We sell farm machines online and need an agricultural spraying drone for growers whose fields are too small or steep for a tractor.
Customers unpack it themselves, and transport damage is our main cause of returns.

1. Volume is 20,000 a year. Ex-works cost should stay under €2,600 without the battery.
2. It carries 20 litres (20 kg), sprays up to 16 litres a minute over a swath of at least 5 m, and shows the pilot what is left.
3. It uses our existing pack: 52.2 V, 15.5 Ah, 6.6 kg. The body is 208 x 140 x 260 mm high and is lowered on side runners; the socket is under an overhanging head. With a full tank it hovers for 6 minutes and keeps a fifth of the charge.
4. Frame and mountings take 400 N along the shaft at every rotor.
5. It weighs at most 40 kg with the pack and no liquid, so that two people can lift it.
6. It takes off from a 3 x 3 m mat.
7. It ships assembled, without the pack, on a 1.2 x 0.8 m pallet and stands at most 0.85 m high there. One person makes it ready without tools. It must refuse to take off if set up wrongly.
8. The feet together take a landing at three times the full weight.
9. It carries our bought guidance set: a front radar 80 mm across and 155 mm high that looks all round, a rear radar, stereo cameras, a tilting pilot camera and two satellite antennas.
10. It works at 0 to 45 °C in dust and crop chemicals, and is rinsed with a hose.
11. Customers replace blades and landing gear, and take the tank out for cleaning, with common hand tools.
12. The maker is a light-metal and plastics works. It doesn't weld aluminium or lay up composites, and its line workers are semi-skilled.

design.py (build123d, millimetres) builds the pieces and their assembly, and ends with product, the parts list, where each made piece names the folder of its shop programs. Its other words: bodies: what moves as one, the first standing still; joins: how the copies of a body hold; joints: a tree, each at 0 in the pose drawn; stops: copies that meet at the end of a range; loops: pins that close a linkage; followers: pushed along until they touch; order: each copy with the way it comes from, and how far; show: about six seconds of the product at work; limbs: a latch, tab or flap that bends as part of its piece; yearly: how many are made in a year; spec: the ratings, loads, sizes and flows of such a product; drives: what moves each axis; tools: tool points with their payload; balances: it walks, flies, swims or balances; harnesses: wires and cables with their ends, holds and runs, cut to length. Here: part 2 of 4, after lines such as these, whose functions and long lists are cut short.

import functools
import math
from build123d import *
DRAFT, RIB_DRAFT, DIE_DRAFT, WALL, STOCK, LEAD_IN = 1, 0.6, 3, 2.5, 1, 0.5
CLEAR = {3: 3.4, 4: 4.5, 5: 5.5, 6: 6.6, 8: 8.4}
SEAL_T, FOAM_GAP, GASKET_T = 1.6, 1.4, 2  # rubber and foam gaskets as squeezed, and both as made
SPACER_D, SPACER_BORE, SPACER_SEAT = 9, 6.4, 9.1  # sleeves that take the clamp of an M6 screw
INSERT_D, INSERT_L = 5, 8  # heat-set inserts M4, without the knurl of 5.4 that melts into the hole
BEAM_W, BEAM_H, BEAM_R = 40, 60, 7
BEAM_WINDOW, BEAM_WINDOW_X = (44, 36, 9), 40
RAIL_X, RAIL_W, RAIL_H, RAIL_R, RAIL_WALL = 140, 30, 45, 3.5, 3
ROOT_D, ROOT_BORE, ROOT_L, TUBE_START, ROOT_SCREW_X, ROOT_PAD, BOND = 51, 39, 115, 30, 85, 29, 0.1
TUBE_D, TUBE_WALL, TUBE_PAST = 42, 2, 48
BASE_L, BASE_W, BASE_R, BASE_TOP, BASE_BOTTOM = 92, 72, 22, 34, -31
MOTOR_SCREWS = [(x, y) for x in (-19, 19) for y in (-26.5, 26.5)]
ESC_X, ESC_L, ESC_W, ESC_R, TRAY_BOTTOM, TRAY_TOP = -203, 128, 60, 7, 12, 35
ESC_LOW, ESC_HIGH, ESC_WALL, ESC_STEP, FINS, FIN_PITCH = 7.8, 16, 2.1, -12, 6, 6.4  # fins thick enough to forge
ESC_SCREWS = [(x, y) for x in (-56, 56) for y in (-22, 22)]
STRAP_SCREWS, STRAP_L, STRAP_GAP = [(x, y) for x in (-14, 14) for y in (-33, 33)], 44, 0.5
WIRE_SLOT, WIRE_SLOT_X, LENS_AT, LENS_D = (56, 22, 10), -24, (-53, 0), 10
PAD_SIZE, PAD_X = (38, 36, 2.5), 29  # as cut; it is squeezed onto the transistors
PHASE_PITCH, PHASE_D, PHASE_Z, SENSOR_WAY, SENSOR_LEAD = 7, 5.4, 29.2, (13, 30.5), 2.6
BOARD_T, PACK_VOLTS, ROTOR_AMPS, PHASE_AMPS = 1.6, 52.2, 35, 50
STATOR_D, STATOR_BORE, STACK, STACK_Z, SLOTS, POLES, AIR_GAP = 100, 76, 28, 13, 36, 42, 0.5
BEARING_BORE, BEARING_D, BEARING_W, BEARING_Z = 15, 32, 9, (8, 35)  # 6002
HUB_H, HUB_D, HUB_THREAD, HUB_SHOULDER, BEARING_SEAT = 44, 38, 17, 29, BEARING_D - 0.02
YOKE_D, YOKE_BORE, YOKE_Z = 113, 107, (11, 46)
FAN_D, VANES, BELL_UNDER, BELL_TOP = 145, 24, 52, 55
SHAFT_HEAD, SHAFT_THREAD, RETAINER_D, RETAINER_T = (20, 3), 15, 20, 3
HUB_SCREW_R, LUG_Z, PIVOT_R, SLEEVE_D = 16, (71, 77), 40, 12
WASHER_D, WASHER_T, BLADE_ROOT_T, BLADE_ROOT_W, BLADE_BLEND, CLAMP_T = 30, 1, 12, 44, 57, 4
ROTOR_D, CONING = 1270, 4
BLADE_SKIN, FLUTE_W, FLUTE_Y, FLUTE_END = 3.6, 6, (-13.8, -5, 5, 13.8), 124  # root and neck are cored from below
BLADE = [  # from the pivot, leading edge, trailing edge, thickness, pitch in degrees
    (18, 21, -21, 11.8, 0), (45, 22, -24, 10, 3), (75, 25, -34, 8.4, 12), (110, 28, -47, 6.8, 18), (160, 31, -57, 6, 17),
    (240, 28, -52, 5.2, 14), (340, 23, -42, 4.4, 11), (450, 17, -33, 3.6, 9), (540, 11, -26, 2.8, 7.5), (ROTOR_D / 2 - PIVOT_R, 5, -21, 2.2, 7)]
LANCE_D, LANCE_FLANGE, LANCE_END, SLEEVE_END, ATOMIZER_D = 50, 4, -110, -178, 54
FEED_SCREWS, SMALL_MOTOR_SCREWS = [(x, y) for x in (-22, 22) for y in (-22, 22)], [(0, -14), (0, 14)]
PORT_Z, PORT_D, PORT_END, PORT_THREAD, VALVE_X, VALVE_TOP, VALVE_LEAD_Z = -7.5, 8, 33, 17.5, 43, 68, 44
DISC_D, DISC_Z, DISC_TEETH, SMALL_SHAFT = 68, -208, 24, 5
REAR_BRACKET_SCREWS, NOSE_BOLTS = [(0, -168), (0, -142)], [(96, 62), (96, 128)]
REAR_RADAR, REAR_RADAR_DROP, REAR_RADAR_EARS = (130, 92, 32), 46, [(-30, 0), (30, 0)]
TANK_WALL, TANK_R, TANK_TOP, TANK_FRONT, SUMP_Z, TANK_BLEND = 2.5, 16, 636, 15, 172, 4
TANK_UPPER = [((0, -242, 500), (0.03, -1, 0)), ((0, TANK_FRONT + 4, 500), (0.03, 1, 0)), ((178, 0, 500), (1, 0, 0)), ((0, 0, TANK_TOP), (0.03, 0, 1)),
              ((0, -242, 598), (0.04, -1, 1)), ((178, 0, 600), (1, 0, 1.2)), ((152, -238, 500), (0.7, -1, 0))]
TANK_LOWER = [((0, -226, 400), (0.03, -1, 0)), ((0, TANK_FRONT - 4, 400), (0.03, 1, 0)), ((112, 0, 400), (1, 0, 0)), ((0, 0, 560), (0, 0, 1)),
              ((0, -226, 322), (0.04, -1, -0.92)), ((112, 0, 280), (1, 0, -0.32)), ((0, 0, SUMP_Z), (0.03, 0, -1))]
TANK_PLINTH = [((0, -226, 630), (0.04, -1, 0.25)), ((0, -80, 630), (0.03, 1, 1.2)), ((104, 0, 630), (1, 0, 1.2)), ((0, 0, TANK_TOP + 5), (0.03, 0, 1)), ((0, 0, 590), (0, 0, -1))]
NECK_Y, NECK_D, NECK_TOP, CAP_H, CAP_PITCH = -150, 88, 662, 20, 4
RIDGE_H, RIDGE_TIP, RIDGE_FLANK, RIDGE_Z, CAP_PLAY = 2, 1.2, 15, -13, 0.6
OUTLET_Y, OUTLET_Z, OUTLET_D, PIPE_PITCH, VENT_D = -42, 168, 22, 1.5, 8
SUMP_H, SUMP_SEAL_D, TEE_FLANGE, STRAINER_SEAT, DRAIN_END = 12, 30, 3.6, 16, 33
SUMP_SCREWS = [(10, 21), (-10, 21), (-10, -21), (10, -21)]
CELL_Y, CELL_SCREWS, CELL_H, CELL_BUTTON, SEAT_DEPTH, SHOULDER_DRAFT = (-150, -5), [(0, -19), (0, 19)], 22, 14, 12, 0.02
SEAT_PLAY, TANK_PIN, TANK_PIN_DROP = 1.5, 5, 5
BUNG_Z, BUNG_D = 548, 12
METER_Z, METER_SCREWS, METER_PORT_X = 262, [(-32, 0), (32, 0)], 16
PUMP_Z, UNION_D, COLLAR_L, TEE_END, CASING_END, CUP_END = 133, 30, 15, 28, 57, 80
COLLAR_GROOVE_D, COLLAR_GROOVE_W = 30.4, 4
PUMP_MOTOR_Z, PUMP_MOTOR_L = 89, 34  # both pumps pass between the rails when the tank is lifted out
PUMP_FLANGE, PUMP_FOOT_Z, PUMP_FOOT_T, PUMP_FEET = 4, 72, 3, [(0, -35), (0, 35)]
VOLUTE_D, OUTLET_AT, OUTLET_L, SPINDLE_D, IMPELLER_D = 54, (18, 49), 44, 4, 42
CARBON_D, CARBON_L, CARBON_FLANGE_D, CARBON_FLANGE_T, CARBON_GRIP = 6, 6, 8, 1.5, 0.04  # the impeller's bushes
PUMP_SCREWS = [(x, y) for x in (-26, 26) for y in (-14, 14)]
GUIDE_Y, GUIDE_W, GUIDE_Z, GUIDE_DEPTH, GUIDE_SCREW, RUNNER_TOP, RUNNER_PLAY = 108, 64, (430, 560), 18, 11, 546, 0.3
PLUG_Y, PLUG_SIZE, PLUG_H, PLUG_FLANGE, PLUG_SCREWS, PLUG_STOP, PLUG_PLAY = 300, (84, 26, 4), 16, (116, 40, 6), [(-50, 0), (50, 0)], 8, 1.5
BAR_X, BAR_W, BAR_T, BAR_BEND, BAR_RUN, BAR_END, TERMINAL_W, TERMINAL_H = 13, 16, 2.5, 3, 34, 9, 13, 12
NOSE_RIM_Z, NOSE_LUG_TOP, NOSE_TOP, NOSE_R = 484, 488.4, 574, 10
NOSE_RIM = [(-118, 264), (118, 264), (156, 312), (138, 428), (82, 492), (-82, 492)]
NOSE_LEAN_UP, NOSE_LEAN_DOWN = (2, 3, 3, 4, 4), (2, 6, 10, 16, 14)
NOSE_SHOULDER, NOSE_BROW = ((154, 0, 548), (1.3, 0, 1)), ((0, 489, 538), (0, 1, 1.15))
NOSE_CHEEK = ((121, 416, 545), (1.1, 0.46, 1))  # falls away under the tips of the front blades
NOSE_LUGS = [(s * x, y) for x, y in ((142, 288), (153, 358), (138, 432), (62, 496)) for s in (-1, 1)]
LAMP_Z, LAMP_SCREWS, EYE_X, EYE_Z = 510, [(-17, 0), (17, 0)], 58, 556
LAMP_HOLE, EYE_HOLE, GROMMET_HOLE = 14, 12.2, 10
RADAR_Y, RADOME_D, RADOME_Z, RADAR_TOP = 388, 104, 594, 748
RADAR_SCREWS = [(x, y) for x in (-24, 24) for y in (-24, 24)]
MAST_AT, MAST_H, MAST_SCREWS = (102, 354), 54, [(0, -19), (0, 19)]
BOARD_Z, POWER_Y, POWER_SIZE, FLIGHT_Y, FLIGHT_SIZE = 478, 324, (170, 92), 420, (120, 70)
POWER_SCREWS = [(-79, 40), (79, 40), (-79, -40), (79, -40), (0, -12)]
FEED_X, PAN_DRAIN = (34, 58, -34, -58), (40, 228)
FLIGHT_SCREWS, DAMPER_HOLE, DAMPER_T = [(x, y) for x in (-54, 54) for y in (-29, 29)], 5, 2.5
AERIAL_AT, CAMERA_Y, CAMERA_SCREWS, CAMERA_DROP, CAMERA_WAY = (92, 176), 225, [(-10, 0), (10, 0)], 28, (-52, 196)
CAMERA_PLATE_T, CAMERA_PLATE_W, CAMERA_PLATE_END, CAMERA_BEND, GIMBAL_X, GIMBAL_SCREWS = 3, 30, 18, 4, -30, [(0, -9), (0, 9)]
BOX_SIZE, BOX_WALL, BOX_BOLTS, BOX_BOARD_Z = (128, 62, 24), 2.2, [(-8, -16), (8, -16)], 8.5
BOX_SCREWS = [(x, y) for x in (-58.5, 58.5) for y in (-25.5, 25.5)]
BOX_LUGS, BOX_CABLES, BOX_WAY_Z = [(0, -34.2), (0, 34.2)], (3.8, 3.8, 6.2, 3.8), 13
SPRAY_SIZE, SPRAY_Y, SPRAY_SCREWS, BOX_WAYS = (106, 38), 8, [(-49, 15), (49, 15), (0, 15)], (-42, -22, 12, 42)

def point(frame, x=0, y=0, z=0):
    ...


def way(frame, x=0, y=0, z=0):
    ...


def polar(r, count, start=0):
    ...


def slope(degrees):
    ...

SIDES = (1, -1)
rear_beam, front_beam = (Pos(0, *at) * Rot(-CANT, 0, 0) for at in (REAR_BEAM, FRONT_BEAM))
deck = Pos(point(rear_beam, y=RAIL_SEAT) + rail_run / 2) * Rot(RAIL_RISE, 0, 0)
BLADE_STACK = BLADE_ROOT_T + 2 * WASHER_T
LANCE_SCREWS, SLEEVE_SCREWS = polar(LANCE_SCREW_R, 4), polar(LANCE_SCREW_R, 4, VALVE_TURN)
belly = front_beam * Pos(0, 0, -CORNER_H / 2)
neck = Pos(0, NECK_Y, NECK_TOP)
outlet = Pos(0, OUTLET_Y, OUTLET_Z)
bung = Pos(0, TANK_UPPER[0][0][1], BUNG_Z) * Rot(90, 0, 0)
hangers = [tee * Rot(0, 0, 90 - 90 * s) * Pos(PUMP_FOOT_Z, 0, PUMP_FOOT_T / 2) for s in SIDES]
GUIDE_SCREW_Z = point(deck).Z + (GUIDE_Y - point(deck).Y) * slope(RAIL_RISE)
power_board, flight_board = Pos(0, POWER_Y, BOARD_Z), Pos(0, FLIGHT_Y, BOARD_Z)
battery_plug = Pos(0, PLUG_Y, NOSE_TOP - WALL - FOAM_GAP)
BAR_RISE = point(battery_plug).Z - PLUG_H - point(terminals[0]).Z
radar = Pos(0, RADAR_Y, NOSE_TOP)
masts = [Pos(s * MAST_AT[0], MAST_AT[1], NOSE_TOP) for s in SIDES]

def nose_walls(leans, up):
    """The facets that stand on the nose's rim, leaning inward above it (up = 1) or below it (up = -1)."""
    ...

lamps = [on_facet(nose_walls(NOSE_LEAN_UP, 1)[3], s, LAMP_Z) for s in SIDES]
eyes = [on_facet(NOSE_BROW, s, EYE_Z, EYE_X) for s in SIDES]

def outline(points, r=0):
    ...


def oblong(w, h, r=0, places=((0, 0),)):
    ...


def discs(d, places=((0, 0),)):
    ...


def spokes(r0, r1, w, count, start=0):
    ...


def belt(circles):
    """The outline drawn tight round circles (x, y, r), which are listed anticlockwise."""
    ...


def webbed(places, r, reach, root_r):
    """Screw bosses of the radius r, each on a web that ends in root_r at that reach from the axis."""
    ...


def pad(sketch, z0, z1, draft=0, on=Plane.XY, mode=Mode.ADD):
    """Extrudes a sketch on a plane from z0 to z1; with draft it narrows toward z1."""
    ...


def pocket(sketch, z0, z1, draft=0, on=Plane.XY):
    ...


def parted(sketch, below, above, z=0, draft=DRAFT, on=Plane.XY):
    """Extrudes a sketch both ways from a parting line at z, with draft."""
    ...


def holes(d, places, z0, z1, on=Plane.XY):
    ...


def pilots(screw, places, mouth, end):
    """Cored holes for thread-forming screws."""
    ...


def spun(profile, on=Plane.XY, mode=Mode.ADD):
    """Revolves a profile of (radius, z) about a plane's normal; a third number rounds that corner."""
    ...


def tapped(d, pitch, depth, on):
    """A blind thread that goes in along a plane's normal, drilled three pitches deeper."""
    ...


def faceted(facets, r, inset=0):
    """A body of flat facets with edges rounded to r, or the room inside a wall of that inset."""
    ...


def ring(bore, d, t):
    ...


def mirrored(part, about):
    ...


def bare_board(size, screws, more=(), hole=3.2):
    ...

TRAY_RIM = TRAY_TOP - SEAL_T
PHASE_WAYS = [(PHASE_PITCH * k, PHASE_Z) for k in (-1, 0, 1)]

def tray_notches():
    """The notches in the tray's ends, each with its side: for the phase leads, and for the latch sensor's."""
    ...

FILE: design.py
def make_controller_tray():
    """Bedded on the tube in sealant. Board and case are screwed down solid on its bosses, which stand above the rim by the gasket's height."""
    with BuildPart() as room:
        pad(oblong(ESC_L - 2 * WALL, ESC_W - 2 * WALL, ESC_R - WALL), TRAY_RIM, TRAY_BOTTOM + WALL, DRAFT)
        holes(TUBE_D + 4, [(0, 0)], -ESC_L, ESC_L, on=Plane.YZ)
    with BuildPart() as piece:
        pad(oblong(ESC_L, ESC_W, ESC_R), TRAY_RIM, TRAY_BOTTOM, DRAFT)
        fillet(piece.faces().sort_by(Axis.Z)[0].edges(), 3)
        add(room.part, mode=Mode.SUBTRACT)
        pad(discs(7, ESC_SCREWS), TRAY_BOTTOM + 1, TRAY_TOP, RIB_DRAFT)
        pad(discs(10.4, STRAP_SCREWS), TRAY_RIM, STRAP_GAP, DRAFT)
        holes(TUBE_D + BOND, [(0, 0)], -ESC_L, ESC_L, on=Plane.YZ)
        pocket(oblong(*WIRE_SLOT, [(WIRE_SLOT_X, 0)]), TRAY_TOP - 8, TRAY_BOTTOM, DRAFT)
        for notch, s in tray_notches():
            pocket(notch, s * (ESC_L / 2 - 4), s * ESC_L, on=Plane.YZ)
        pilots(2.9, ESC_SCREWS, TRAY_TOP, TRAY_TOP - 11)
        pocket(discs(3.6, ESC_SCREWS), TRAY_BOTTOM, TRAY_TOP - 13, DRAFT)
        pilots(4.2, STRAP_SCREWS, 0, TRAY_BOTTOM + 1)
        pocket(discs(5.6, STRAP_SCREWS), TRAY_RIM, TRAY_BOTTOM + 1, DRAFT)
    return piece.part


def gland_gasket(size, wall, rim, glands):
    """A gasket on a housing's rim, with a block in each cable notch. glands: (plane across the cable, the wall's outside along it, notch, holes).
    Each hole is slit open from below to lay its cable in; the slits aren't drawn"""
    low, (w, h, r) = rim + (SEAL_T - GASKET_T) / 2, size
    with BuildPart() as piece:
        for on, face, notch, ways in glands:
            back = face - math.copysign(wall, face)
            pad(notch, face, back, on=on)
            for d, at in ways:
                holes(d, [at], face, back, on=on)
        split(bisect_by=Plane.XY.offset(low), keep=Keep.BOTTOM)
        pad(oblong(w, h, r) - oblong(w - 2 * wall, h - 2 * wall, r - wall), low, low + GASKET_T)
    return piece.part


CASE_WAYS = [[(PHASE_D, at) for at in PHASE_WAYS], [(SENSOR_LEAD + 0.1, SENSOR_WAY)]]


def make_case_gasket():
    return gland_gasket((ESC_L, ESC_W, ESC_R), ESC_WALL, TRAY_RIM, [(Plane.YZ, s * ESC_L / 2, notch, ways) for (notch, s), ways in zip(tray_notches(), CASE_WAYS)])


def make_controller_strap():
    with BuildPart() as piece:
        pad(discs(TUBE_D + 6), -STRAP_L, STRAP_L, on=Plane.YZ)
        pad(oblong(2 * STRAP_L, 90), -STRAP_GAP, -STRAP_GAP - 4)
        pad(oblong(STRAP_L, 78, 6), -STRAP_GAP, -TUBE_D, DRAFT, mode=Mode.INTERSECT)
        holes(TUBE_D, [(0, 0)], -STRAP_L, STRAP_L, on=Plane.YZ)
        holes(CLEAR[4], STRAP_SCREWS, 0, -10)
    return piece.part


def controller_body(inset):
    """The case's low, finned part and the hump over the capacitors."""
    hump = oblong(ESC_STEP + ESC_L / 2 - 1 - 2 * inset, 35 - 2 * inset, 6 - inset, [((ESC_STEP - ESC_L / 2 + 1) / 2, 0)])
    with BuildPart() as body:
        pad(oblong(ESC_L - 2 * inset, ESC_W - 2 * inset, ESC_R - inset), 0, ESC_LOW - inset, 3)
        pad(hump, ESC_LOW - inset, ESC_HIGH - inset, 4)
        fillet(body.faces().sort_by(Axis.Z)[-1].edges(), 3 - inset)
    return body.part


@functools.cache
def controller_case_forging():
    fin_l = ESC_L / 2 - ESC_STEP - 8
    with BuildPart() as piece:
        add(controller_body(0))
        with BuildPart(mode=Mode.SUBTRACT):
            add(controller_body(ESC_WALL))
            pocket(oblong(14, 14, 3.6, [(x + math.copysign(3.4, x), y + math.copysign(3.4, y)) for x, y in ESC_SCREWS]), ESC_LOW, BOARD_T, DIE_DRAFT)
        pad(oblong(fin_l, 3, 1.2, [(ESC_STEP + 4 + fin_l / 2, FIN_PITCH * (k - (FINS - 1) / 2)) for k in range(FINS)]), ESC_LOW, ESC_HIGH, DIE_DRAFT)
    return piece.part


def make_controller_case():
    with BuildPart() as piece:
        add(controller_case_forging())
        holes(CLEAR[3], ESC_SCREWS, ESC_LOW, 0)
        holes(LENS_D, [LENS_AT], ESC_LOW + 3, ESC_HIGH)
    return piece.part


def make_arm_lens():
    r = LENS_D / 2 - 0.05
    with BuildPart() as piece:
        spun([(0, 3.5), (r + 1.94, 3.5, 2.5), (r + 2, 0), (r, 0), (r, -1.8), (r - 1.5, -1.8), (r - 1.7, 1.5, 1), (0, 1.5)])
    return piece.part


def make_thermal_pad():
    with BuildPart() as piece:
        pad(oblong(*PAD_SIZE[:2], 2), 0, PAD_SIZE[2])
    return piece.part


ESC_BOARD = (ESC_L - 7, ESC_W - 7)
SUPPLY_HOLES, PHASE_HOLES = (4.4, [(WIRE_SLOT_X + 4, 4.5 * s) for s in SIDES]), (3.4, [(51.5, y) for y, _ in PHASE_WAYS])


def make_controller_board():
    return bare_board(ESC_BOARD, ESC_SCREWS, [SUPPLY_HOLES, PHASE_HOLES])


# ---------------------------------------------------------------- rotor motor
def stator_hub_section():
    """A spoked extrusion: air rises between the spokes."""
    with BuildSketch() as section:
        Circle(STATOR_BORE / 2 + 1.5)
        Circle(STATOR_BORE / 2 - 2.5, mode=Mode.SUBTRACT)
        Circle(HUB_D / 2)
        for x, y in MOTOR_SCREWS:
            add(spokes(HUB_D / 2 - 2, STATOR_BORE / 2 - 1, 4, 1, math.degrees(math.atan2(y, x))))
        add(discs(11, MOTOR_SCREWS))
        fillet([v for v in section.vertices() if abs(v.Y) > 1], 1.5)
        Circle(HUB_SHOULDER / 2, mode=Mode.SUBTRACT)
    return section.sketch


def make_stator_hub():
    r, seat, top = STATOR_BORE / 2 - 0.02, BEARING_SEAT / 2, STACK_Z + STACK
    with BuildPart() as piece:
        pad(stator_hub_section(), 0, HUB_H)
        spun([(r, STACK_Z), (r + 5, STACK_Z), (r + 5, HUB_H), (HUB_D / 2 - 1, HUB_H), (HUB_D / 2 - 1, top), (r - LEAD_IN, top), (r, top - LEAD_IN)], mode=Mode.SUBTRACT)
        for mouth, floor, s in ((0, BEARING_Z[0] + BEARING_W, 1), (HUB_H, BEARING_Z[1], -1)):
            spun([(0, mouth), (seat + LEAD_IN, mouth), (seat, mouth + s * LEAD_IN), (seat, floor), (0, floor)], mode=Mode.SUBTRACT)
        for x, y in MOTOR_SCREWS:
            tapped(6, 1, HUB_THREAD, Plane((x, y, 0)))
    return piece.part


HUB_SCREWS = polar(HUB_SCREW_R, 4, 45)


@functools.cache
def bell_forging():
    """The motor's lid. Its vanes draw air out through the stator, and their noses centre the yoke."""
    with BuildPart() as piece:
        spun([(0, BELL_TOP + STOCK), (28, BELL_TOP + STOCK), (30, BELL_TOP - 0.3), (FAN_D / 2 - 0.2, BELL_TOP - 0.5, 1), (FAN_D / 2, BELL_UNDER),
              (12.6, BELL_UNDER), (12.2, HUB_H + 1.5), (10, HUB_H + 1.5), (9.8, HUB_H - STOCK), (0, HUB_H - STOCK)])
        pad(discs(11, HUB_SCREWS), BELL_UNDER, HUB_H + 2, DIE_DRAFT)
        with BuildPart():
            pad(spokes(STATOR_D / 2 + AIR_GAP, FAN_D / 2 - 1, 3.6, VANES), BELL_UNDER, YOKE_Z[1] - 4, DIE_DRAFT)
            spun([(YOKE_BORE / 2 + 0.8, 40), (YOKE_BORE / 2 + 1.2, YOKE_Z[1] - STOCK), (FAN_D, YOKE_Z[1] - STOCK), (FAN_D, 40)], mode=Mode.SUBTRACT)
    return piece.part


def make_motor_bell():
    r = YOKE_BORE / 2 - 0.02
    with BuildPart() as piece:
        add(bell_forging())
        pad(discs(2 * FAN_D), YOKE_Z[1] - 5, BELL_TOP, mode=Mode.INTERSECT)
        holes(30, [(0, 0)], HUB_H - 2 * STOCK, HUB_H)
        spun([(r, 40), (r, YOKE_Z[1]), (FAN_D, YOKE_Z[1]), (FAN_D, 40)], mode=Mode.SUBTRACT)
        holes(BEARING_BORE - 0.03, [(0, 0)], HUB_H, BELL_TOP)
        holes(5, HUB_SCREWS, HUB_H, BELL_TOP)
    return piece.part


def make_motor_yoke():
    with BuildPart() as piece:
        add(ring(YOKE_BORE, YOKE_D, YOKE_Z[1] - YOKE_Z[0]))
        chamfer(piece.faces().sort_by(Axis.Z)[-1].edges(), LEAD_IN)
    return piece.part


SHAFT_END = BEARING_Z[0] + 0.5  # inside the lower bearing, so that the retainer bears on the inner ring


def make_motor_shaft():
    r, top = BEARING_BORE / 2, BELL_TOP + SHAFT_HEAD[1]
    with BuildPart() as piece:
        spun([(0, SHAFT_END), (r - LEAD_IN, SHAFT_END), (r, SHAFT_END + LEAD_IN), (r, BELL_TOP - 2), (r - 0.3, BELL_TOP - 2), (r - 0.3, BELL_TOP),
              (SHAFT_HEAD[0] / 2, BELL_TOP), (SHAFT_HEAD[0] / 2, top), (0, top)])
        tapped(6, 1, SHAFT_THREAD, Plane.XY.offset(SHAFT_END))
    return piece.part


def make_shaft_retainer():
    return ring(CLEAR[6], RETAINER_D, RETAINER_T)


def make_bearing_spacer():
    """Takes the retainer's clamp from one inner ring to the other, past the balls."""
    return ring(BEARING_BORE + 0.2, 19, BEARING_Z[1] - BEARING_Z[0] - BEARING_W)


def wound_stator():
    r = STATOR_D / 2
    with BuildPart() as piece:
        add(Pos(0, 0, STACK_Z) * ring(STATOR_BORE, STATOR_D, STACK))
        pocket(spokes(r - 8, r + 1, 1.4, SLOTS, 180 / SLOTS), STACK_Z, STACK_Z + STACK)
        pad(spokes(r - 9, r - 1.5, 5.4, SLOTS), STACK_Z - 4, STACK_Z + STACK + 4)
        pad(oblong(8, 20, 1, [(4.5 - r, 0)]), 1, STACK_Z - 3)
    return piece.part


def magnet_ring():
    r = STATOR_D / 2 + AIR_GAP
    with BuildPart() as piece:
        add(Pos(0, 0, STACK_Z) * ring(2 * r, YOKE_BORE - 0.1, STACK))
        pocket(spokes(r - 1, r + 2, 1.2, POLES), STACK_Z, STACK_Z + STACK)
    return piece.part


# ---------------------------------------------------------------- propeller
CLAMP_PLAN = [(PIVOT_R, 0, 16), (0, 0, 29), (-PIVOT_R, 0, 16), (0, 0, 29)]


@functools.cache
def blade_hub_forging():
    with BuildPart() as piece:
        pad(belt(CLAMP_PLAN), LUG_Z[1], LUG_Z[0], DIE_DRAFT)
        spun([(0, BELL_TOP), (25.5, BELL_TOP, 1.5), (26.4, LUG_Z[0]), (0, LUG_Z[0])])
        spun([(0, BELL_TOP + 4), (22.4, BELL_TOP + 4, 2), (23.6, LUG_Z[1]), (0, LUG_Z[1])], mode=Mode.SUBTRACT)
        pocket(discs(SHAFT_HEAD[0] - 2 * STOCK), BELL_TOP + 4, BELL_TOP, 5)
    return piece.part


def make_blade_hub():
    with BuildPart() as piece:
        add(blade_hub_forging())
        holes(SHAFT_HEAD[0] + 0.05, [(0, 0)], BELL_TOP, LUG_Z[0])
        holes(CLEAR[5], HUB_SCREWS, BELL_TOP, LUG_Z[0])
        holes(CLEAR[8], polar(PIVOT_R, 2), *LUG_Z)
    return piece.part


def make_blade_clamp():
    with BuildPart() as piece:
        pad(belt(CLAMP_PLAN), 0, CLAMP_T)
        holes(CLEAR[8], polar(PIVOT_R, 2), 0, CLAMP_T)
    return piece.part


def make_blade_sleeve():
    return ring(CLEAR[8], SLEEVE_D, BLADE_STACK - 0.3)


def blade_line(row, side):
    """The curve from the leading to the trailing edge of a section: its back (side = 1), its face (-1) or its camber line (0)."""
    x, lead, trail, t, pitch = row
    rise, camber = (x - BLADE[0][0]) * slope(CONING) * min(1, x / BLADE[3][0]), 0.16 * (lead - trail) * min(1, pitch / 7)
    points, square = [], max(0, 1 - (x - BLADE[0][0]) / BLADE_BLEND)  # the neck leaves the root with the root's section, and blends into the aerofoil
    for k in range(13):
        u = (1 - math.cos(math.pi * k / 12)) / 2
        y, half = lead + (trail - lead) * u, 1.3 * (t - 0.9) * math.sqrt(u) * (1 - u) + 0.45 * (0 < k < 12)
        half += square * (t / 2 * (1 - (2 * u - 1) ** 6) ** 0.4 - half)
        points.append((x, y, rise + y * slope(pitch) + camber * u * (1 - u) + side * half))
    return Edge.make_spline([Vector(p) for p in points], parameters=list(range(len(points))))


@functools.cache
def blade_wing():
    with BuildPart() as wing:
        loft([Face(Wire([blade_line(row, s) for s in SIDES])) for row in BLADE])
    return wing.part


def blade_root():
    r, h = BLADE_ROOT_W / 2, BLADE_ROOT_T / 2
    with BuildPart() as root:
        parted(belt([(0, 0, r), (16, 6 - r, 6), (16, r - 6, 6)]), -h, h, draft=3)
        fillet([edge for face in root.faces().filter_by(Plane.XY) for edge in face.edges()], 3)
        for s in SIDES:
            pocket(discs(SLEEVE_D + 0.3), s * h, 0, RIB_DRAFT)
    return root.part


@functools.cache
def blade_body():
    with BuildPart() as body:
        add([blade_wing(), blade_root()])
    return body.part


@functools.cache
def blade_flutes():
    """What is cored out under the blade's back, between ribs that run from the pivot into the aerofoil."""
    r = BLADE_ROOT_W / 2 - 3
    with BuildSketch() as plan:
        add(oblong(2 * FLUTE_END, FLUTE_W, places=[(0, y) for y in FLUTE_Y]))
        add(belt([(0, 0, r), (2 * FLUTE_END, 0, r)]), mode=Mode.INTERSECT)
        Circle(SLEEVE_D / 2 + 2.8, mode=Mode.SUBTRACT)
        fillet(plan.vertices(), 0.7)
    with BuildPart() as flutes:
        pad(plan.sketch, -BLADE_ROOT_T, 2 * BLADE_ROOT_T, RIB_DRAFT)
        add(Pos(0, 0, -BLADE_SKIN) * blade_body(), mode=Mode.INTERSECT)
    return flutes.part


@functools.cache
def make_anticlockwise_blade():
    with BuildPart() as piece:
        add(blade_body())
        add(blade_flutes(), mode=Mode.SUBTRACT)
    return piece.part


def make_clockwise_blade():
    return mirrored(make_anticlockwise_blade(), Plane.XZ)


# ---------------------------------------------------------------- tank
def tank_body(inset):
    """The tank's outside, or its room. Its shoulders lie on the load cells, and its filler neck stands on a plinth."""
    r, blend = NECK_D / 2 - inset, TANK_BLEND + inset
    with BuildPart() as body:
        add(faceted([*TANK_UPPER, (point(deck, RAIL_X - CELL_BUTTON / 2, 0, RAIL_H / 2 + CELL_H + WALL), way(deck, SHOULDER_DRAFT, 0, -1))], TANK_R, inset))
        for facets in (TANK_LOWER, TANK_PLINTH):
            add(faceted(facets, TANK_R, inset))
            fillet(body.edges(Select.NEW).sort_by(Axis.X), blend)
        pad(discs(2 * r), -40, inset, on=Plane(neck))
        fillet(body.edges(Select.NEW), blend)
        spun([(0, inset), (27 - inset / 2, inset), (39 - inset / 2, 12 + inset), (0, 12 + inset)], Plane(outlet))
    return body.part


def neck_thread(z, turns, play=0):
    """The turns of the filler neck's trapezoidal thread from z upward, or with play those of its groove."""
    r, root, tip = NECK_D / 2, NECK_D / 2 - 0.4, NECK_D / 2 + RIDGE_H + play
    narrow = (RIDGE_TIP + play) / 2
    wide = narrow + (tip - root) * slope(RIDGE_FLANK)
    with BuildPart() as turn:
        with BuildLine() as path:
            Helix(CAP_PITCH, CAP_PITCH, r)
        sweep(Plane.XZ * outline([(root, -wide), (tip, -narrow), (tip, narrow), (root, wide)]), path.wire(), is_frenet=True)
    return [Pos(0, 0, z + k * CAP_PITCH) * Rot(0, 0, 90) * turn.part for k in range(turns)]


@functools.cache
def tank_outside():
    with BuildPart() as body:
        add(tank_body(0))
        for turn in neck_thread(RIDGE_Z, 2):
            add(neck * turn)
    return body.part


def make_tank():
    with BuildPart() as piece:
        add(tank_outside())
        add(tank_body(TANK_WALL), mode=Mode.SUBTRACT)
        holes(OUTLET_D, [(0, 0)], -1, 5, on=Plane(outlet))
        holes(BUNG_D, [(0, 0)], 1, -5, on=Plane(bung))
    return piece.part


CAP_MOUTH = SEAL_T + 3 - CAP_H


def cap_moulding():
    r, top = NECK_D / 2 + CAP_PLAY, CAP_MOUTH + CAP_H
    with BuildPart() as piece:
        spun([(0, SEAL_T), (r - 0.1, SEAL_T), (r + 0.08, CAP_MOUTH + 1), (r + 1, CAP_MOUTH), (r + 3.7, CAP_MOUTH), (r + 3.2, top, 2.5), (0, top)])
        pad(spokes(r + 2.2, r + 5.4, 4, 16), CAP_MOUTH, top - 3, 2)
        spun([(0, top), (11, top), (10, top + 5, 2), (0, top + 5)])
        spun([(0, SEAL_T), (8.6, SEAL_T), (7.8, top + 2.5), (0, top + 2.5)], mode=Mode.SUBTRACT)
        holes(VENT_D, [(0, 0)], 0, top + 6)
    return piece.part


def make_tank_cap():
    with BuildPart() as piece:
        add(cap_moulding())
        for turn in neck_thread(RIDGE_Z - CAP_PITCH, 3, CAP_PLAY):
            add(Pos(0, 0, CAP_PITCH / 8) * Rot(0, 0, 45) * turn, mode=Mode.SUBTRACT)
    return piece.part


def make_cap_gasket():
    return ring(NECK_D - 12, NECK_D + 2 * CAP_PLAY + 1.6, GASKET_T)


def make_sump_gasket():
    return ring(OUTLET_D, SUMP_SEAL_D, GASKET_T)


def make_union_gasket():
    return ring(22, UNION_D - 0.4, GASKET_T)


SEAT_EYE = TANK_PIN + 2 * SEAT_PLAY


def make_tank_seat():
    """Welded under the tank's shoulder, all four in one jig. Its socket drops over a load cell's button with play, and a pin through both keeps the tank on."""
    r = CELL_BUTTON / 2 + SEAT_PLAY
    with BuildPart() as piece:
        spun([(0, 0), (r, 0), (r + 0.2, 1 - SEAT_DEPTH), (r + 1, -SEAT_DEPTH), (r + 3.2, -SEAT_DEPTH), (r + 3.4, 0, 1), (16, 0), (16, WALL), (0, WALL)])
        holes(SEAT_EYE, [(0, -TANK_PIN_DROP)], -20, 20, on=Plane.YZ)
    return piece.part


def sump_plan():
    rim, lugs = (0, 0, 18), [(*at, 5.5) for at in SUMP_SCREWS]
    return belt([rim, *lugs[:2], rim, *lugs[2:]])


def make_sump_flange():
    """Welded under the tank's outlet; the tee is screwed into its inserts."""
    with BuildPart() as piece:
        pad(sump_plan(), 0, -3, DRAFT)
        pad(discs(SUMP_SEAL_D + 0.3), -3, -SUMP_H, DRAFT)
        pad(discs(10.6, SUMP_SCREWS), -3, -SUMP_H, DRAFT)
        pocket(discs(OUTLET_D + 0.3), -SUMP_H, 0, RIB_DRAFT)
        pocket(discs(INSERT_D + 0.1, SUMP_SCREWS), -SUMP_H, INSERT_L + 2 - SUMP_H, RIB_DRAFT)
    return piece.part


def hat_strainer():
    """Its cage stands in the drain cap, which holds its collar up against a shoulder in the tee."""
    foot, top = -DRAIN_END - SEAL_T, STRAINER_SEAT + 50
    with BuildPart() as piece:
        spun([(9, foot), (9.5, foot), (9.5, STRAINER_SEAT - 3), (10.3, STRAINER_SEAT - 3), (10.3, STRAINER_SEAT), (9.5, STRAINER_SEAT), (9.5, top), (0, top), (0, top - 0.5), (9, top - 0.5)])
        pocket(spokes(6, 11, 10, 4), foot + 4, STRAINER_SEAT - 4)
        pocket(spokes(8, 11, 1.2, 20), STRAINER_SEAT + 7, top - 3)  # woven mesh
    return piece.part


TEE_TOP, TEE_BORE, DRAIN_BORE = OUTLET_Z - SUMP_H - PUMP_Z, (11, 11.4), (10.4, 10.9)
DRAIN_THREAD = (12 - DRAIN_END, 2 - DRAIN_END)


def make_tee():
    r, seal, (start, end) = UNION_D / 2, SUMP_SEAL_D / 2 + 0.1, DRAIN_THREAD
    under, floor = TEE_TOP - TEE_FLANGE, TEE_TOP - SEAL_T
    with BuildPart() as piece:
        pad(sump_plan(), under - 0.2, TEE_TOP)
        pocket(outline([(-34, under + 0.2), (0, under - 0.2), (34, under + 0.2), (34, 0), (-34, 0)]), -TEE_END, TEE_END, on=Plane.YZ)
        spun([(0, -TEE_END), (r - 1, -TEE_END), (r, 1 - TEE_END), (r, -18), (r - 1, -17), (r - 1, 17), (r, 18), (r, TEE_END - 1), (r - 1, TEE_END), (0, TEE_END)], Plane.YZ)
        spun([(0, -DRAIN_END), (r - 1, -DRAIN_END), (r - 1, end), (r, end + 1), (r, start), (r - 2, start + 2), (r - 2, under - 3), (seal, under + 0.5), (0, under + 0.5)])
        spun([(0, -TEE_END), (TEE_BORE[1], -TEE_END), (TEE_BORE[0], 0), (TEE_BORE[1], TEE_END), (0, TEE_END)], Plane.YZ, Mode.SUBTRACT)
        spun([(0, -DRAIN_END), (DRAIN_BORE[1], -DRAIN_END), (DRAIN_BORE[0], STRAINER_SEAT), (9.7, STRAINER_SEAT), (9.9, floor), (seal, floor), (seal, TEE_TOP), (0, TEE_TOP)], mode=Mode.SUBTRACT)
        holes(CLEAR[4], SUMP_SCREWS, under - 1, TEE_TOP)
    return piece.part


def drain_cap_moulding():
    r, core, mouth, floor = UNION_D / 2, (UNION_D - PIPE_PITCH) / 2, DRAIN_THREAD[0], -DRAIN_END - SEAL_T
    with BuildPart() as piece:
        spun([(0, floor), (core - 0.06, floor), (core + 0.06, mouth - 1.2), (r + LEAD_IN, mouth), (r + 2.9, mouth), (r + 2.6, floor - 3, 1.5), (0, floor - 3)])
        pad(spokes(r + 2, r + 4.8, 3, 12), mouth, floor - 1, RIB_DRAFT)
    return piece.part


def make_drain_cap():
    """Comes off by hand: the tank drains, and the strainer drops out with it."""
    with BuildPart() as piece:
        add(drain_cap_moulding())
        holes(UNION_D, [(0, 0)], *DRAIN_THREAD)
    return piece.part


def make_drain_gasket():
    return ring(21, UNION_D - PIPE_PITCH, GASKET_T)


def collar_moulding():
    r, core, end = UNION_D / 2, (UNION_D - PIPE_PITCH) / 2, COLLAR_L / 2
    with BuildPart() as piece:
        spun([(r + LEAD_IN, -end), (r + 2.9, -end), (r + 2.6, end), (r + LEAD_IN, end), (core + 0.05, end - 1.2), (core - 0.05, 0), (core + 0.05, 1.2 - end)])
        pad(spokes(r + 2, r + 4.8, 3, 16), -end, end, RIB_DRAFT)
    return piece.part


def make_union_collar():
    """Right-hand thread on the tee (-z), left-hand on the pump (+z): turning it draws both onto the gasket.
    The two threads run out in the middle groove, which keeps the gasket in the collar."""
    with BuildPart() as piece:
        add(collar_moulding())
        holes(UNION_D, [(0, 0)], -COLLAR_L / 2, COLLAR_L / 2)
        holes(COLLAR_GROOVE_D, [(0, 0)], -COLLAR_GROOVE_W / 2, COLLAR_GROOVE_W / 2)
    return piece.part

# ---------------------------------------------------------------- pump
pump_outlet = Plane((OUTLET_AT[0], 0, OUTLET_AT[1]), x_dir=(1, 0, 0), z_dir=(0, 1, 0))
CASING_START, CASING_WALL = TEE_END + SEAL_T, CASING_END - 16


def pump_flange():
    body, (x, y) = (0, 0, VOLUTE_D / 2), PUMP_SCREWS[-1]
    return belt([(x, y, 5), body, (-x, y, 5), (-x, -y, 5), body, (x, -y, 5)])


def make_pump_casing():
    r, z = VOLUTE_D / 2, OUTLET_AT[1]
    with BuildPart() as piece:
        spun([(0, CASING_START), (UNION_D / 2 - 0.8, CASING_START), (UNION_D / 2 - 0.15, CASING_START + 0.6), (UNION_D / 2, CASING_WALL), (r - 0.2, CASING_WALL, 2), (r, z),
              (r - 0.2, CASING_END), (0, CASING_END)])
        parted(webbed(PUMP_SCREWS, 4.3, r - 5, 4.5), z - 6, CASING_END, z)
        spun([(0, 0), (5.6, 0), (5.6, OUTLET_L - 16), (4.1, OUTLET_L - 15), (4.1, OUTLET_L - 6), (4.7, OUTLET_L - 5.5), (4, OUTLET_L), (0, OUTLET_L)], pump_outlet)  # barb for 12 x 8 hose
        spun([(0, CASING_START), (11.6, CASING_START), (11.3, CASING_WALL), (8, CASING_WALL), (8, CASING_WALL + 3), (r - 4.2, CASING_WALL + 3), (r - 4, CASING_END), (0, CASING_END)], mode=Mode.SUBTRACT)
        pad(spokes(0, 9, 2, 3, 90), CASING_WALL, CASING_WALL + 3)
        pad(discs(4.4), CASING_WALL, IMPELLER_Z[1] - 2.3, DRAFT)  # keeps the spindle in its seat
        pocket(discs(6), OUTLET_L, 0, 0.5, pump_outlet)
        pilots(3.5, PUMP_SCREWS, z - 6.5, CASING_END)
    return piece.part


def make_pump_cup():
    """Shuts the casing; the magnets drive the impeller through its wall."""
    z = CASING_END
    with BuildPart() as piece:
        pad(pump_flange(), z, z + 3)
        spun([(0, z - 1.5), (22.4, z - 1.5), (22.8, z), (12.8, z), (12.5, CUP_END, 1.5), (0, CUP_END)])
        spun([(0, z - 1.5), (11.2, z - 1.5), (10.9, CUP_END - 2), (4.6, CUP_END - 2), (4.4, CUP_END - 8), (SPINDLE_D / 2 - 0.02, CUP_END - 8), (SPINDLE_D / 2 - 0.02, CUP_END - 2), (0, CUP_END - 2)], mode=Mode.SUBTRACT)
        spun([(23.8, z), (25.8, z), (25.8, z + 1.15), (23.8, z + 1.15)], mode=Mode.SUBTRACT)  # groove for a 48 x 1.5 O-ring
        holes(CLEAR[3] + 0.4, PUMP_SCREWS, z, z + 3)
    return piece.part


IMPELLER_Z = (CASING_WALL + 4, CASING_END - 4.5, CUP_END - 8.3)


def make_impeller():
    """Runs on two carbon bushes, whose flanges take its thrust."""
    tips, disc, back = IMPELLER_Z
    seat, end = (CARBON_D - CARBON_GRIP) / 2, back - CARBON_FLANGE_T
    with BuildPart() as piece:
        spun([(seat, disc), (IMPELLER_D / 2, disc), (IMPELLER_D / 2, disc + 2), (5.6, disc + 2), (5.5, disc + 6), (4.5, disc + 6), (4.36, end - LEAD_IN), (4, end),
              (seat, end), (seat, back - CARBON_L), (seat - 0.1, disc + 10), (seat, disc + CARBON_L)])
        pocket(discs(CARBON_FLANGE_D + 0.3), disc, disc + CARBON_FLANGE_T, DRAFT)
        pad(spokes(7, IMPELLER_D / 2 - 0.3, 1.8, 6), disc, tips, DRAFT)
    return piece.part


def make_pump_housing():
    """Two slotted feet hang the pump under the tank and keep it from turning; they are screwed down once the union is tight."""
    z, end, back = CASING_END + 3, PUMP_MOTOR_Z, CASING_END + 3 + PUMP_FLANGE
    with BuildPart() as piece:
        pad(pump_flange(), z, back, RIB_DRAFT)
        spun([(0, back), (23, back), (22.5, end, 2), (0, end)])
        pad(spokes(22, 25.5, 2, 6), back, end - 4, DRAFT)
        pad(oblong(PUMP_FOOT_T + 2 * (PUMP_FOOT_Z - z - 5) * slope(RIB_DRAFT), 2 * PUMP_FEET[1][1] + 14), z, PUMP_FOOT_Z + 8, RIB_DRAFT)
        for _, y in PUMP_FEET:
            pocket(belt([(y, PUMP_FOOT_Z - 2, CLEAR[4] / 2), (y, PUMP_FOOT_Z + 12, CLEAR[4] / 2 + 0.2)]), -PUMP_FOOT_T, PUMP_FOOT_T, on=Plane.YZ)
        spun([(0, z), (20.5, z), (20, end - 3, 1), (0, end - 3)], mode=Mode.SUBTRACT)
        holes(10.1, [(0, 0)], z, end)
        holes(CLEAR[3], SMALL_MOTOR_SCREWS, end - 3, end)
        holes(CLEAR[3] + 0.4, PUMP_SCREWS, z, back)
    return piece.part


hanger_seat = Plane(hangers[0].inverse() * Plane((0, OUTLET_Y, SUMP_Z), x_dir=(0, 1, 0), z_dir=-Vector(TANK_LOWER[-1][1])).location)


def make_pump_hanger():
    """A polyethylene pad, welded under the tank, with a post and an insert for each foot of a pump."""
    under, span = SUMP_Z - point(hangers[0]).Z - 1, 2 * PUMP_FEET[1][1]
    with BuildPart() as piece:
        pad(oblong(36, span + 14, 6, [(-10, 0)]), under + 5, under, DRAFT)
        pad(discs(11.6, PUMP_FEET), under, 0, RIB_DRAFT)
        pad(oblong(WALL, span), under, under - 5, DRAFT)
        pocket(discs(6.4, PUMP_FEET), under + 5, INSERT_L + 4.5, DRAFT)
        pocket(discs(INSERT_D + 0.1, PUMP_FEET), 0, INSERT_L + 2, RIB_DRAFT)
        split(bisect_by=hanger_seat, keep=Keep.BOTTOM)
    return piece.part


def make_meter_bracket():
    """A polyethylene pad, welded on the tank's front wall so that no screw pierces it."""
    with BuildPart() as piece:
        parted(oblong(80, 30, 6), -2, 2.5, 0.2)
        pocket(outline([(-50, -1.5), (0, 0), (50, -1.5), (50, -5), (-50, -5)]), -20, 20, on=Plane.XZ)
        pad(discs(9, METER_SCREWS), 2.5, 13, DRAFT)
        pilots(4.2, METER_SCREWS, 13, 1.5)
    return piece.part


# ---------------------------------------------------------------- lance and atomizer
def make_lance():
    r, under = LANCE_D / 2, BASE_BOTTOM - LANCE_FLANGE
    with BuildPart() as piece:
        pad(oblong(56, 70, 9), BASE_BOTTOM, under, DRAFT)
        spun([(0, under), (r, under), (r - 1.2, LANCE_END, 2), (0, LANCE_END)])
        with BuildPart():
            pad(spokes(r - 3, 33, 2.8, 2, 90), under, under - 50, RIB_DRAFT)
            spun([(0, under), (32, under), (r - 2, under - 50), (0, under - 50)], mode=Mode.INTERSECT)
        spun([(0, BASE_BOTTOM), (r - WALL, BASE_BOTTOM), (r - WALL - 1.2, LANCE_END + 3, 1), (0, LANCE_END + 3)], mode=Mode.SUBTRACT)
        pocket(discs(SPACER_SEAT + 0.2, MOTOR_SCREWS), BASE_BOTTOM, under, DRAFT)
        holes(CLEAR[4], LANCE_SCREWS, LANCE_END, LANCE_END + 3)
        holes(12, [(0, 0)], LANCE_END, LANCE_END + 3)
    return piece.part


def feed_ears():
    return webbed(FEED_SCREWS, 4.5, ATOMIZER_D / 2 - 6, 8.5) - discs(ATOMIZER_D - WALL)


valve_way = Plane((ATOMIZER_D / 2 - 0.8, 0, VALVE_LEAD_Z), z_dir=(-1, 0, 0))


def atomizer_sleeve_moulding():
    r, h = ATOMIZER_D / 2, LANCE_END - SLEEVE_END
    with BuildPart() as piece:
        spun([(r - WALL, 0), (r, 0), (r - 0.9, h - 18, 20), (r - 3.5, h, 2), (6, h), (6, h - WALL), (r - 5.7, h - WALL), (r - 0.9 - WALL, h - 18.2, 17.5)])
        pad(discs(8.6, SLEEVE_SCREWS), h - WALL, h - 13, DRAFT)
        pad(feed_ears(), 0, 12, DRAFT)
        pilots(4.2, SLEEVE_SCREWS, h, h - 13)
        pilots(3.5, FEED_SCREWS, 0, 12)
    return piece.part


def make_atomizer_sleeve():
    with BuildPart() as piece:
        add(atomizer_sleeve_moulding())
        holes(GROMMET_HOLE, [(0, 0)], -1, 5, on=valve_way)
    return piece.part


feed_port = Plane((0, 0, PORT_Z), x_dir=(0, 1, 0), z_dir=(1, 0, 0))


def feed_plate_moulding():
    """Carries the atomizer's motor and seal, and leads the liquid in over the disc's well."""
    r = ATOMIZER_D / 2
    with BuildPart() as piece:
        spun([(5.05, 0), (r, 0), (r - 0.3, -19), (r - 2.6, -19), (r - 3, -3, 1), (8.6, -3), (8.3, -12), (6.04, -12), (6, -8), (4.96, -8)])
        pad(feed_ears(), 0, -3, DRAFT)
        with BuildPart():
            pad(belt([(0, PORT_Z, 6.6), (6, 1.5, 1), (-6, 1.5, 1)]), 10, PORT_END + 1, on=Plane.YZ)
            pad(oblong(PORT_END - 13, 30, places=[((PORT_END + 13) / 2, 0)]), 0, -20, RIB_DRAFT, mode=Mode.INTERSECT)
        spun([(0, 11), (3.25, 11), (3.5, PORT_END + 1), (0, PORT_END + 1)], feed_port, Mode.SUBTRACT)
        holes(CLEAR[3], SMALL_MOTOR_SCREWS, 0, -3)
        holes(CLEAR[3] + 0.4, FEED_SCREWS, 0, -3)
    return piece.part


feed_mouth = Plane((PORT_END + 1, 0, PORT_Z), z_dir=(-1, 0, 0))


def make_feed_plate():
    with BuildPart() as piece:
        add(feed_plate_moulding())
        tapped(PORT_D, 1, PORT_THREAD, feed_mouth)
    return piece.part


def make_spray_disc():
    r = DISC_D / 2
    with BuildPart() as piece:
        spun([(0, 0), (r, 0), (r, 2), (5.2, 2), (5, 9), (0, 9)])
        pad(spokes(19, r - 0.5, 1.5, DISC_TEETH), 2, 5, DRAFT)
        pocket(flatted(0.11), 9, 0, RIB_DRAFT)
    return piece.part


def make_disc_ring():
    """The disc's second, toothed layer, welded on its vanes."""
    r = DISC_D / 2
    with BuildPart() as piece:
        spun([(17.4, -1.2), (18.9, -1.2), (18.9, 0), (r - 2, 0), (r - 2, 1.6), (17.4, 1.6)])
        pad(spokes(r - 3, r + 1, 2, 2 * DISC_TEETH), 0, 1.6)
    return piece.part


# ---------------------------------------------------------------- nose
@functools.cache
def nose_body(up, inset):
    """The nose above (up = 1) or below (up = -1) its rim."""
    if up > 0:
        facets = [*nose_walls(NOSE_LEAN_UP, 1), NOSE_SHOULDER, NOSE_CHEEK, NOSE_BROW, ((0, 0, NOSE_TOP), (0, 0, 1))]
    else:
        facets = [*nose_walls(NOSE_LEAN_DOWN, -1), (point(belly), way(belly, z=-1))]
    with BuildPart() as body:
        add(faceted([*facets, ((0, 0, NOSE_RIM_Z - up * 3 * NOSE_R), (0, 0, -up))], NOSE_R, inset))
        split(bisect_by=Plane.XY.offset(NOSE_RIM_Z + FOAM_GAP * (up > 0)), keep=Keep.TOP if up > 0 else Keep.BOTTOM)
    return body.part


def plan_of(frames, places):
    return [tuple(point(at, x, y))[:2] for at in frames for x, y in places]


BOOT_SIZE = (2 * BEAM_WINDOW_X + BEAM_WINDOW[0], 37)


def cable_notch():
    w, h = BOOT_SIZE[0] / 2, BOOT_SIZE[1]
    return outline([(-w - 2, NOSE_RIM_Z - 10), (w + 2, NOSE_RIM_Z - 10), (w, NOSE_RIM_Z + h), (-w, NOSE_RIM_Z + h)], 6)


boot_seat = Plane(front_beam * Plane.XZ.offset(-BEAM_W / 2).location)
boot_lip = Plane((0, NOSE_RIM[0][1] + 0.6, NOSE_RIM_Z), z_dir=(0, 1, -slope(NOSE_LEAN_UP[0])))


def make_nose_boot():
    """A rubber duct round the feeds, squeezed between the front beam and the nose."""
    (w, h), middle, y = BOOT_SIZE, [(0, NOSE_RIM_Z + BOOT_SIZE[1] / 2 - 1)], -NOSE_RIM[0][1] - 3
    with BuildPart() as piece:
        pad(oblong(w + 10, h + 9, 10, middle), y + 29, y, DRAFT, Plane.XZ)
        pocket(oblong(w + 4, h + 3, 7, middle), y + 29, y, DRAFT, Plane.XZ)
        for face in (boot_seat, boot_lip):
            split(bisect_by=face, keep=Keep.BOTTOM)
    return piece.part


@functools.cache
def nose_shell_moulding():
    under = NOSE_TOP - WALL
    bosses = plan_of([radar], RADAR_SCREWS) + plan_of(masts, MAST_SCREWS)
    with BuildPart() as piece:
        add(nose_body(1, 0))
        pad(discs(11, NOSE_LUGS), NOSE_RIM_Z + FOAM_GAP, NOSE_LUG_TOP, DRAFT)
        pad(discs(6.6, NOSE_LUGS), NOSE_RIM_Z + FOAM_GAP, NOSE_RIM_Z, DRAFT)  # stops that set the gasket's squeeze
        add(nose_body(1, WALL), mode=Mode.SUBTRACT)
        pad(discs(7.6, bosses), under + 1, under - 9, DRAFT)
        pilots(3.5, bosses, NOSE_TOP, under - 9)
        holes(CLEAR[3], NOSE_LUGS, NOSE_RIM_Z, NOSE_LUG_TOP)
        holes(CLEAR[4], plan_of([battery_plug], PLUG_SCREWS), under - 1, NOSE_TOP)
        holes(26, plan_of([radar], [(0, 0)]), under - 1, NOSE_TOP)
        holes(10, plan_of(masts, [(0, 0)]), under - 1, NOSE_TOP)
        pocket(oblong(PLUG_SIZE[0] + 1, PLUG_SIZE[1] + 1, 4.5, [(0, PLUG_Y)]), under - 1, NOSE_TOP)
        pocket(cable_notch(), -NOSE_RIM[0][1] + 1, -NOSE_RIM[0][1] - 8, on=Plane.XZ)
    return piece.part


def make_nose_shell():
    with BuildPart() as piece:
        add(nose_shell_moulding())
        for at in lamps:
            holes(LAMP_HOLE, [(0, 0)], 1, -4, on=Plane(at))
            holes(CLEAR[3], LAMP_SCREWS, 1, -4, on=Plane(at))
        for at in eyes:
            holes(EYE_HOLE, [(0, 0)], 1, -4, on=Plane(at))
    return piece.part


NOSE_PLAN = [*NOSE_RIM[1:-1], *((-x, y) for x, y in NOSE_RIM[-2:0:-1])]
NOSE_GASKET_W = 4


def make_nose_gasket():
    with BuildSketch() as band:
        add(outline(NOSE_PLAN, NOSE_R))
        offset(amount=-NOSE_GASKET_W, mode=Mode.SUBTRACT)
    with BuildPart() as piece:
        pad(band.sketch, 0, GASKET_T)
    return piece.part


def make_plug_gasket():
    with BuildPart() as piece:
        pad(oblong(*PLUG_FLANGE), 0, GASKET_T)
        pocket(oblong(*PLUG_SIZE), 0, GASKET_T)
        holes(PLUG_STOP, PLUG_SCREWS, 0, GASKET_T)
    return piece.part


BELLY_HOLES = [(CLEAR[5], [(s * x, y) for s in SIDES for x, y in NOSE_BOLTS]), (CLEAR[6], [(s * AERIAL_AT[0], AERIAL_AT[1]) for s in SIDES]),
               (CLEAR[3], [(x, y + CAMERA_Y) for x, y in CAMERA_SCREWS]), (GROMMET_HOLE, [CAMERA_WAY]), (3, [PAN_DRAIN])]


@functools.cache
def nose_pan_moulding():
    bosses = [(plan_of([power_board], POWER_SCREWS), BOARD_Z), (plan_of([flight_board], FLIGHT_SCREWS), BOARD_Z - DAMPER_T)]
    with BuildPart() as posts:
        for places, top in bosses:
            pad(discs(7.6, places), top - 60, top, RIB_DRAFT)
        split(bisect_by=Plane(belly).offset(1), keep=Keep.TOP)
    with BuildPart() as piece:
        add(nose_body(-1, 0))
        pad(discs(11, NOSE_LUGS), NOSE_RIM_Z, NOSE_RIM_Z - 3, DRAFT)
        pad(discs(6.6, NOSE_LUGS), NOSE_RIM_Z - 3, NOSE_RIM_Z - 11, DRAFT)
        add(nose_body(-1, WALL), mode=Mode.SUBTRACT)
        add(posts.part)
        for places, top in bosses:
            pilots(2.9, places, top, top - 12)
        pilots(2.9, NOSE_LUGS, NOSE_RIM_Z, NOSE_RIM_Z - 11)
    return piece.part


def make_nose_pan():
    with BuildPart() as piece:
        add(nose_pan_moulding())
        for d, places in BELLY_HOLES:
            holes(d, places, -1, WALL + 1, on=Plane(belly))
    return piece.part


TERMINAL_Y = PLUG_Y + BAR_RUN - POWER_Y
TERMINAL_HOLES = (1.5, [(s * BAR_X + 2.54 * i, TERMINAL_Y + 2.54 * j) for s in SIDES for i in range(-2, 3) for j in range(-2, 3)])


def make_power_board():
    return bare_board(POWER_SIZE, POWER_SCREWS, [TERMINAL_HOLES])


def make_flight_board():
    return bare_board(FLIGHT_SIZE, FLIGHT_SCREWS, hole=DAMPER_HOLE)


def make_bus_bar():
    """A copper Z from a terminal on the power board up to the battery's plug; it gives, so that the plug's loads stay in the shell."""
    t, near, far = BAR_T, (BAR_T - BAR_RUN) / 2, -(BAR_T + BAR_RUN) / 2
    with BuildPart() as piece:
        with BuildSketch(Plane.YZ) as section:
            add(outline([(far, 0), (BAR_END, 0), (BAR_END, t), (near, t), (near, BAR_RISE), (-BAR_RUN - BAR_END, BAR_RISE), (-BAR_RUN - BAR_END, BAR_RISE - t), (far, BAR_RISE - t)]))
            for corner, r in (((far, 0), BAR_BEND + t), ((near, t), BAR_BEND), ((near, BAR_RISE), BAR_BEND + t), ((far, BAR_RISE - t), BAR_BEND)):
                fillet(section.vertices().sort_by_distance((*corner, 0))[0], r)
        extrude(amount=BAR_W / 2, both=True)
        holes(CLEAR[6], [(0, 0), (0, -BAR_RUN)], 0, BAR_RISE)
    return piece.part


RADOME_SEAT, RADOME_SPIGOT = RADOME_Z - NOSE_TOP, RADOME_D - 5.6
radome_screws = [Rot(0, 0, 90 + 120 * k) * Pos(RADOME_D / 2, 0, RADOME_SEAT + 6) * Rot(0, 90, 0) for k in range(3)]


@functools.cache
def radar_base_forging():
    r, h = RADOME_D / 2, RADOME_SEAT
    with BuildPart() as piece:
        spun([(12, 0), (r - 1.1, 0, 2), (r, h), (r - 1.2, h), (r - 1.7, h + 11), (r - 6.8, h + 11), (r - 8.3, 3, 2.1), (12.3, 3)])
    return piece.part


def make_radar_base():
    with BuildPart() as piece:
        add(radar_base_forging())
        add(Pos(0, 0, RADOME_SEAT) * ring(RADOME_SPIGOT, RADOME_D, 12), mode=Mode.SUBTRACT)
        holes(4, RADAR_SCREWS, 0, 3)
        for at in radome_screws:
            holes(3, [(0, 0)], 0, -10, on=Plane(at))
    return piece.part


def radome_moulding():
    r, h, top = RADOME_D / 2, RADOME_SEAT, RADAR_TOP - NOSE_TOP
    with BuildPart() as piece:
        spun([(r - 2.2, h), (r, h), (r - 4, top - 2, 9), (0, top), (0, top - 2.2), (r - 6.2, top - 4.1, 6.8)])
    return piece.part


def make_radome():
    with BuildPart() as piece:
        add(radome_moulding())
        for at in radome_screws:
            holes(CLEAR[3], [(0, 0)], 1, -8, on=Plane(at))
    return piece.part


def make_antenna_mast():
    with BuildPart() as piece:
        pad(belt([(*MAST_SCREWS[0], 5), (0, 0, 13.5), (*MAST_SCREWS[1], 5), (0, 0, 13.5)]), 0, 3, DRAFT)
        spun([(0, 3), (12.5, 3), (11.2, MAST_H, 5), (0, MAST_H)])
        spun([(0, 0), (10.5, 0), (9.2, MAST_H - 2, 3), (0, MAST_H - 2)], mode=Mode.SUBTRACT)
        holes(CLEAR[3] + 0.4, MAST_SCREWS, 0, 3)
    return piece.part


def make_camera_bracket():
    t, x, low = CAMERA_PLATE_T, GIMBAL_X, -CAMERA_DROP - 14
    with BuildPart() as piece:
        with BuildSketch(Plane.XZ) as section:
            add(outline([(CAMERA_PLATE_END, 0), (x - t, 0), (x - t, low), (x, low), (x, -t), (CAMERA_PLATE_END, -t)]))
            fillet(section.vertices().sort_by_distance((x - t, 0, 0))[0], CAMERA_BEND + t)
            fillet(section.vertices().sort_by_distance((x, -t, 0))[0], CAMERA_BEND)
        extrude(amount=CAMERA_PLATE_W / 2, both=True)
        holes(3, CAMERA_SCREWS, 0, -t)
        holes(CLEAR[3], [(y, -CAMERA_DROP) for _, y in GIMBAL_SCREWS], x - t, x, on=Plane.YZ)
        holes(6, [(0, -CAMERA_DROP)], x - t, x, on=Plane.YZ)
    return piece.part


def make_battery_guide():
    """A channel for the battery's runner. The square barb of its tongue locks over the runner's end, until a thumb pushes the tongue's tab aside."""
    low, high, catch = (z - GUIDE_SCREW_Z for z in (*GUIDE_Z, RUNNER_TOP))
    with BuildPart() as piece:
        pad(oblong(GUIDE_W, high - low, 4, [(0, (low + high) / 2)]), 0, GUIDE_DEPTH, DRAFT)
        pocket(oblong(GUIDE_W - 6, high - low, 1.5, [(0, (low + high) / 2 + 3.5)]), GUIDE_DEPTH, 3, DRAFT)
        pad(oblong(25, 32, 6, [(0, high)]), 0, 3)
        pocket(oblong(2, 116, places=[(s * 13, high) for s in SIDES]), 0, 3)
        pad(outline([(catch, 3), (catch, 5.8), (catch + 1.5, 5.8), (catch + 12, 3)]), -10, 10, on=Plane.YZ)
        holes(CLEAR[5], [(0, s * GUIDE_SCREW) for s in SIDES], 0, 3)
    return piece.part


# ---------------------------------------------------------------- spray module and rear radar
def box_notch(x):
    return belt([(x, BOX_WAY_Z, 5), (x, BOX_SIZE[2] + 7, 5.6)])


def make_spray_box():
    w, h, depth = BOX_SIZE
    bosses = [(x, y + SPRAY_Y) for x, y in SPRAY_SCREWS]
    with BuildPart() as piece:
        pad(oblong(w, h, 6), depth, 0, DRAFT)
        pad(oblong(7, 9, 3.4, [(x, y - math.copysign(1, y)) for x, y in BOX_LUGS]), depth, depth - 12, DRAFT)
        with BuildPart(mode=Mode.SUBTRACT):
            pad(oblong(w - 2 * BOX_WALL, h - 2 * BOX_WALL, 6 - BOX_WALL), depth, WALL, DRAFT)
            pocket(oblong(10, 10, 3.2, [(x + math.copysign(1.6, x), y + math.copysign(1.6, y)) for x, y in BOX_SCREWS]), 0, depth, RIB_DRAFT)
        pad(discs(6.4, bosses), WALL, BOX_BOARD_Z, DRAFT)
        pilots(2.9, bosses, BOX_BOARD_Z, 0)
        pilots(2.9, BOX_SCREWS + BOX_LUGS, depth, depth - 10)
        pocket(discs(4.8, [(x + math.copysign(1, x), y + math.copysign(1, y)) for x, y in BOX_SCREWS]), 0, depth - 12, DRAFT)
        holes(CLEAR[4], BOX_BOLTS, 0, WALL)
        pocket(oblong(30, 26, 6, [(BEAM_WINDOW_X - 4, 2)]), 0, WALL)
        for x in BOX_WAYS:
            pocket(box_notch(x), h / 2 - 5, h, on=Plane.XZ)
    return piece.part


def make_box_gasket():
    w, h, depth = BOX_SIZE
    return gland_gasket((w, h, 6), BOX_WALL, depth, [(Plane.XZ, h / 2, box_notch(x), [(d, (x, BOX_WAY_Z))]) for x, d in zip(BOX_WAYS, BOX_CABLES)])


def make_spray_board():
    return bare_board(SPRAY_SIZE, SPRAY_SCREWS, [(3, [(BOX_WAYS[2] + 3.86 * s, -14.3) for s in SIDES])])  # pegs of a Micro-Fit socket


def make_spray_lid():
    w, h, _ = BOX_SIZE
    with BuildPart() as piece:
        pad(oblong(w, h, 6), 0, WALL, DRAFT)
        pad(oblong(w - 30, 2, 0.9, [(0, 8 * k) for k in range(-2, 3)]), WALL, WALL + 2, 3)
        pad(oblong(8, 10, 3.9, [(x, y - math.copysign(1, y)) for x, y in BOX_LUGS]), 0, WALL, DRAFT)
        pad(discs(6, BOX_SCREWS + BOX_LUGS), 0, -SEAL_T, DRAFT)  # stops that set the gasket's squeeze
        holes(CLEAR[3], BOX_SCREWS + BOX_LUGS, -SEAL_T, WALL)
    return piece.part


def radar_plan(inset=0):
    w, h, cut = REAR_RADAR[0] / 2 - inset, REAR_RADAR[1] / 2 - inset, 18 - 0.6 * inset
    return [(w - cut, h), (cut - w, h), (-w, h - cut), (-w, cut - h), (cut - w, -h), (w - cut, -h), (w, cut - h), (w, h - cut)]
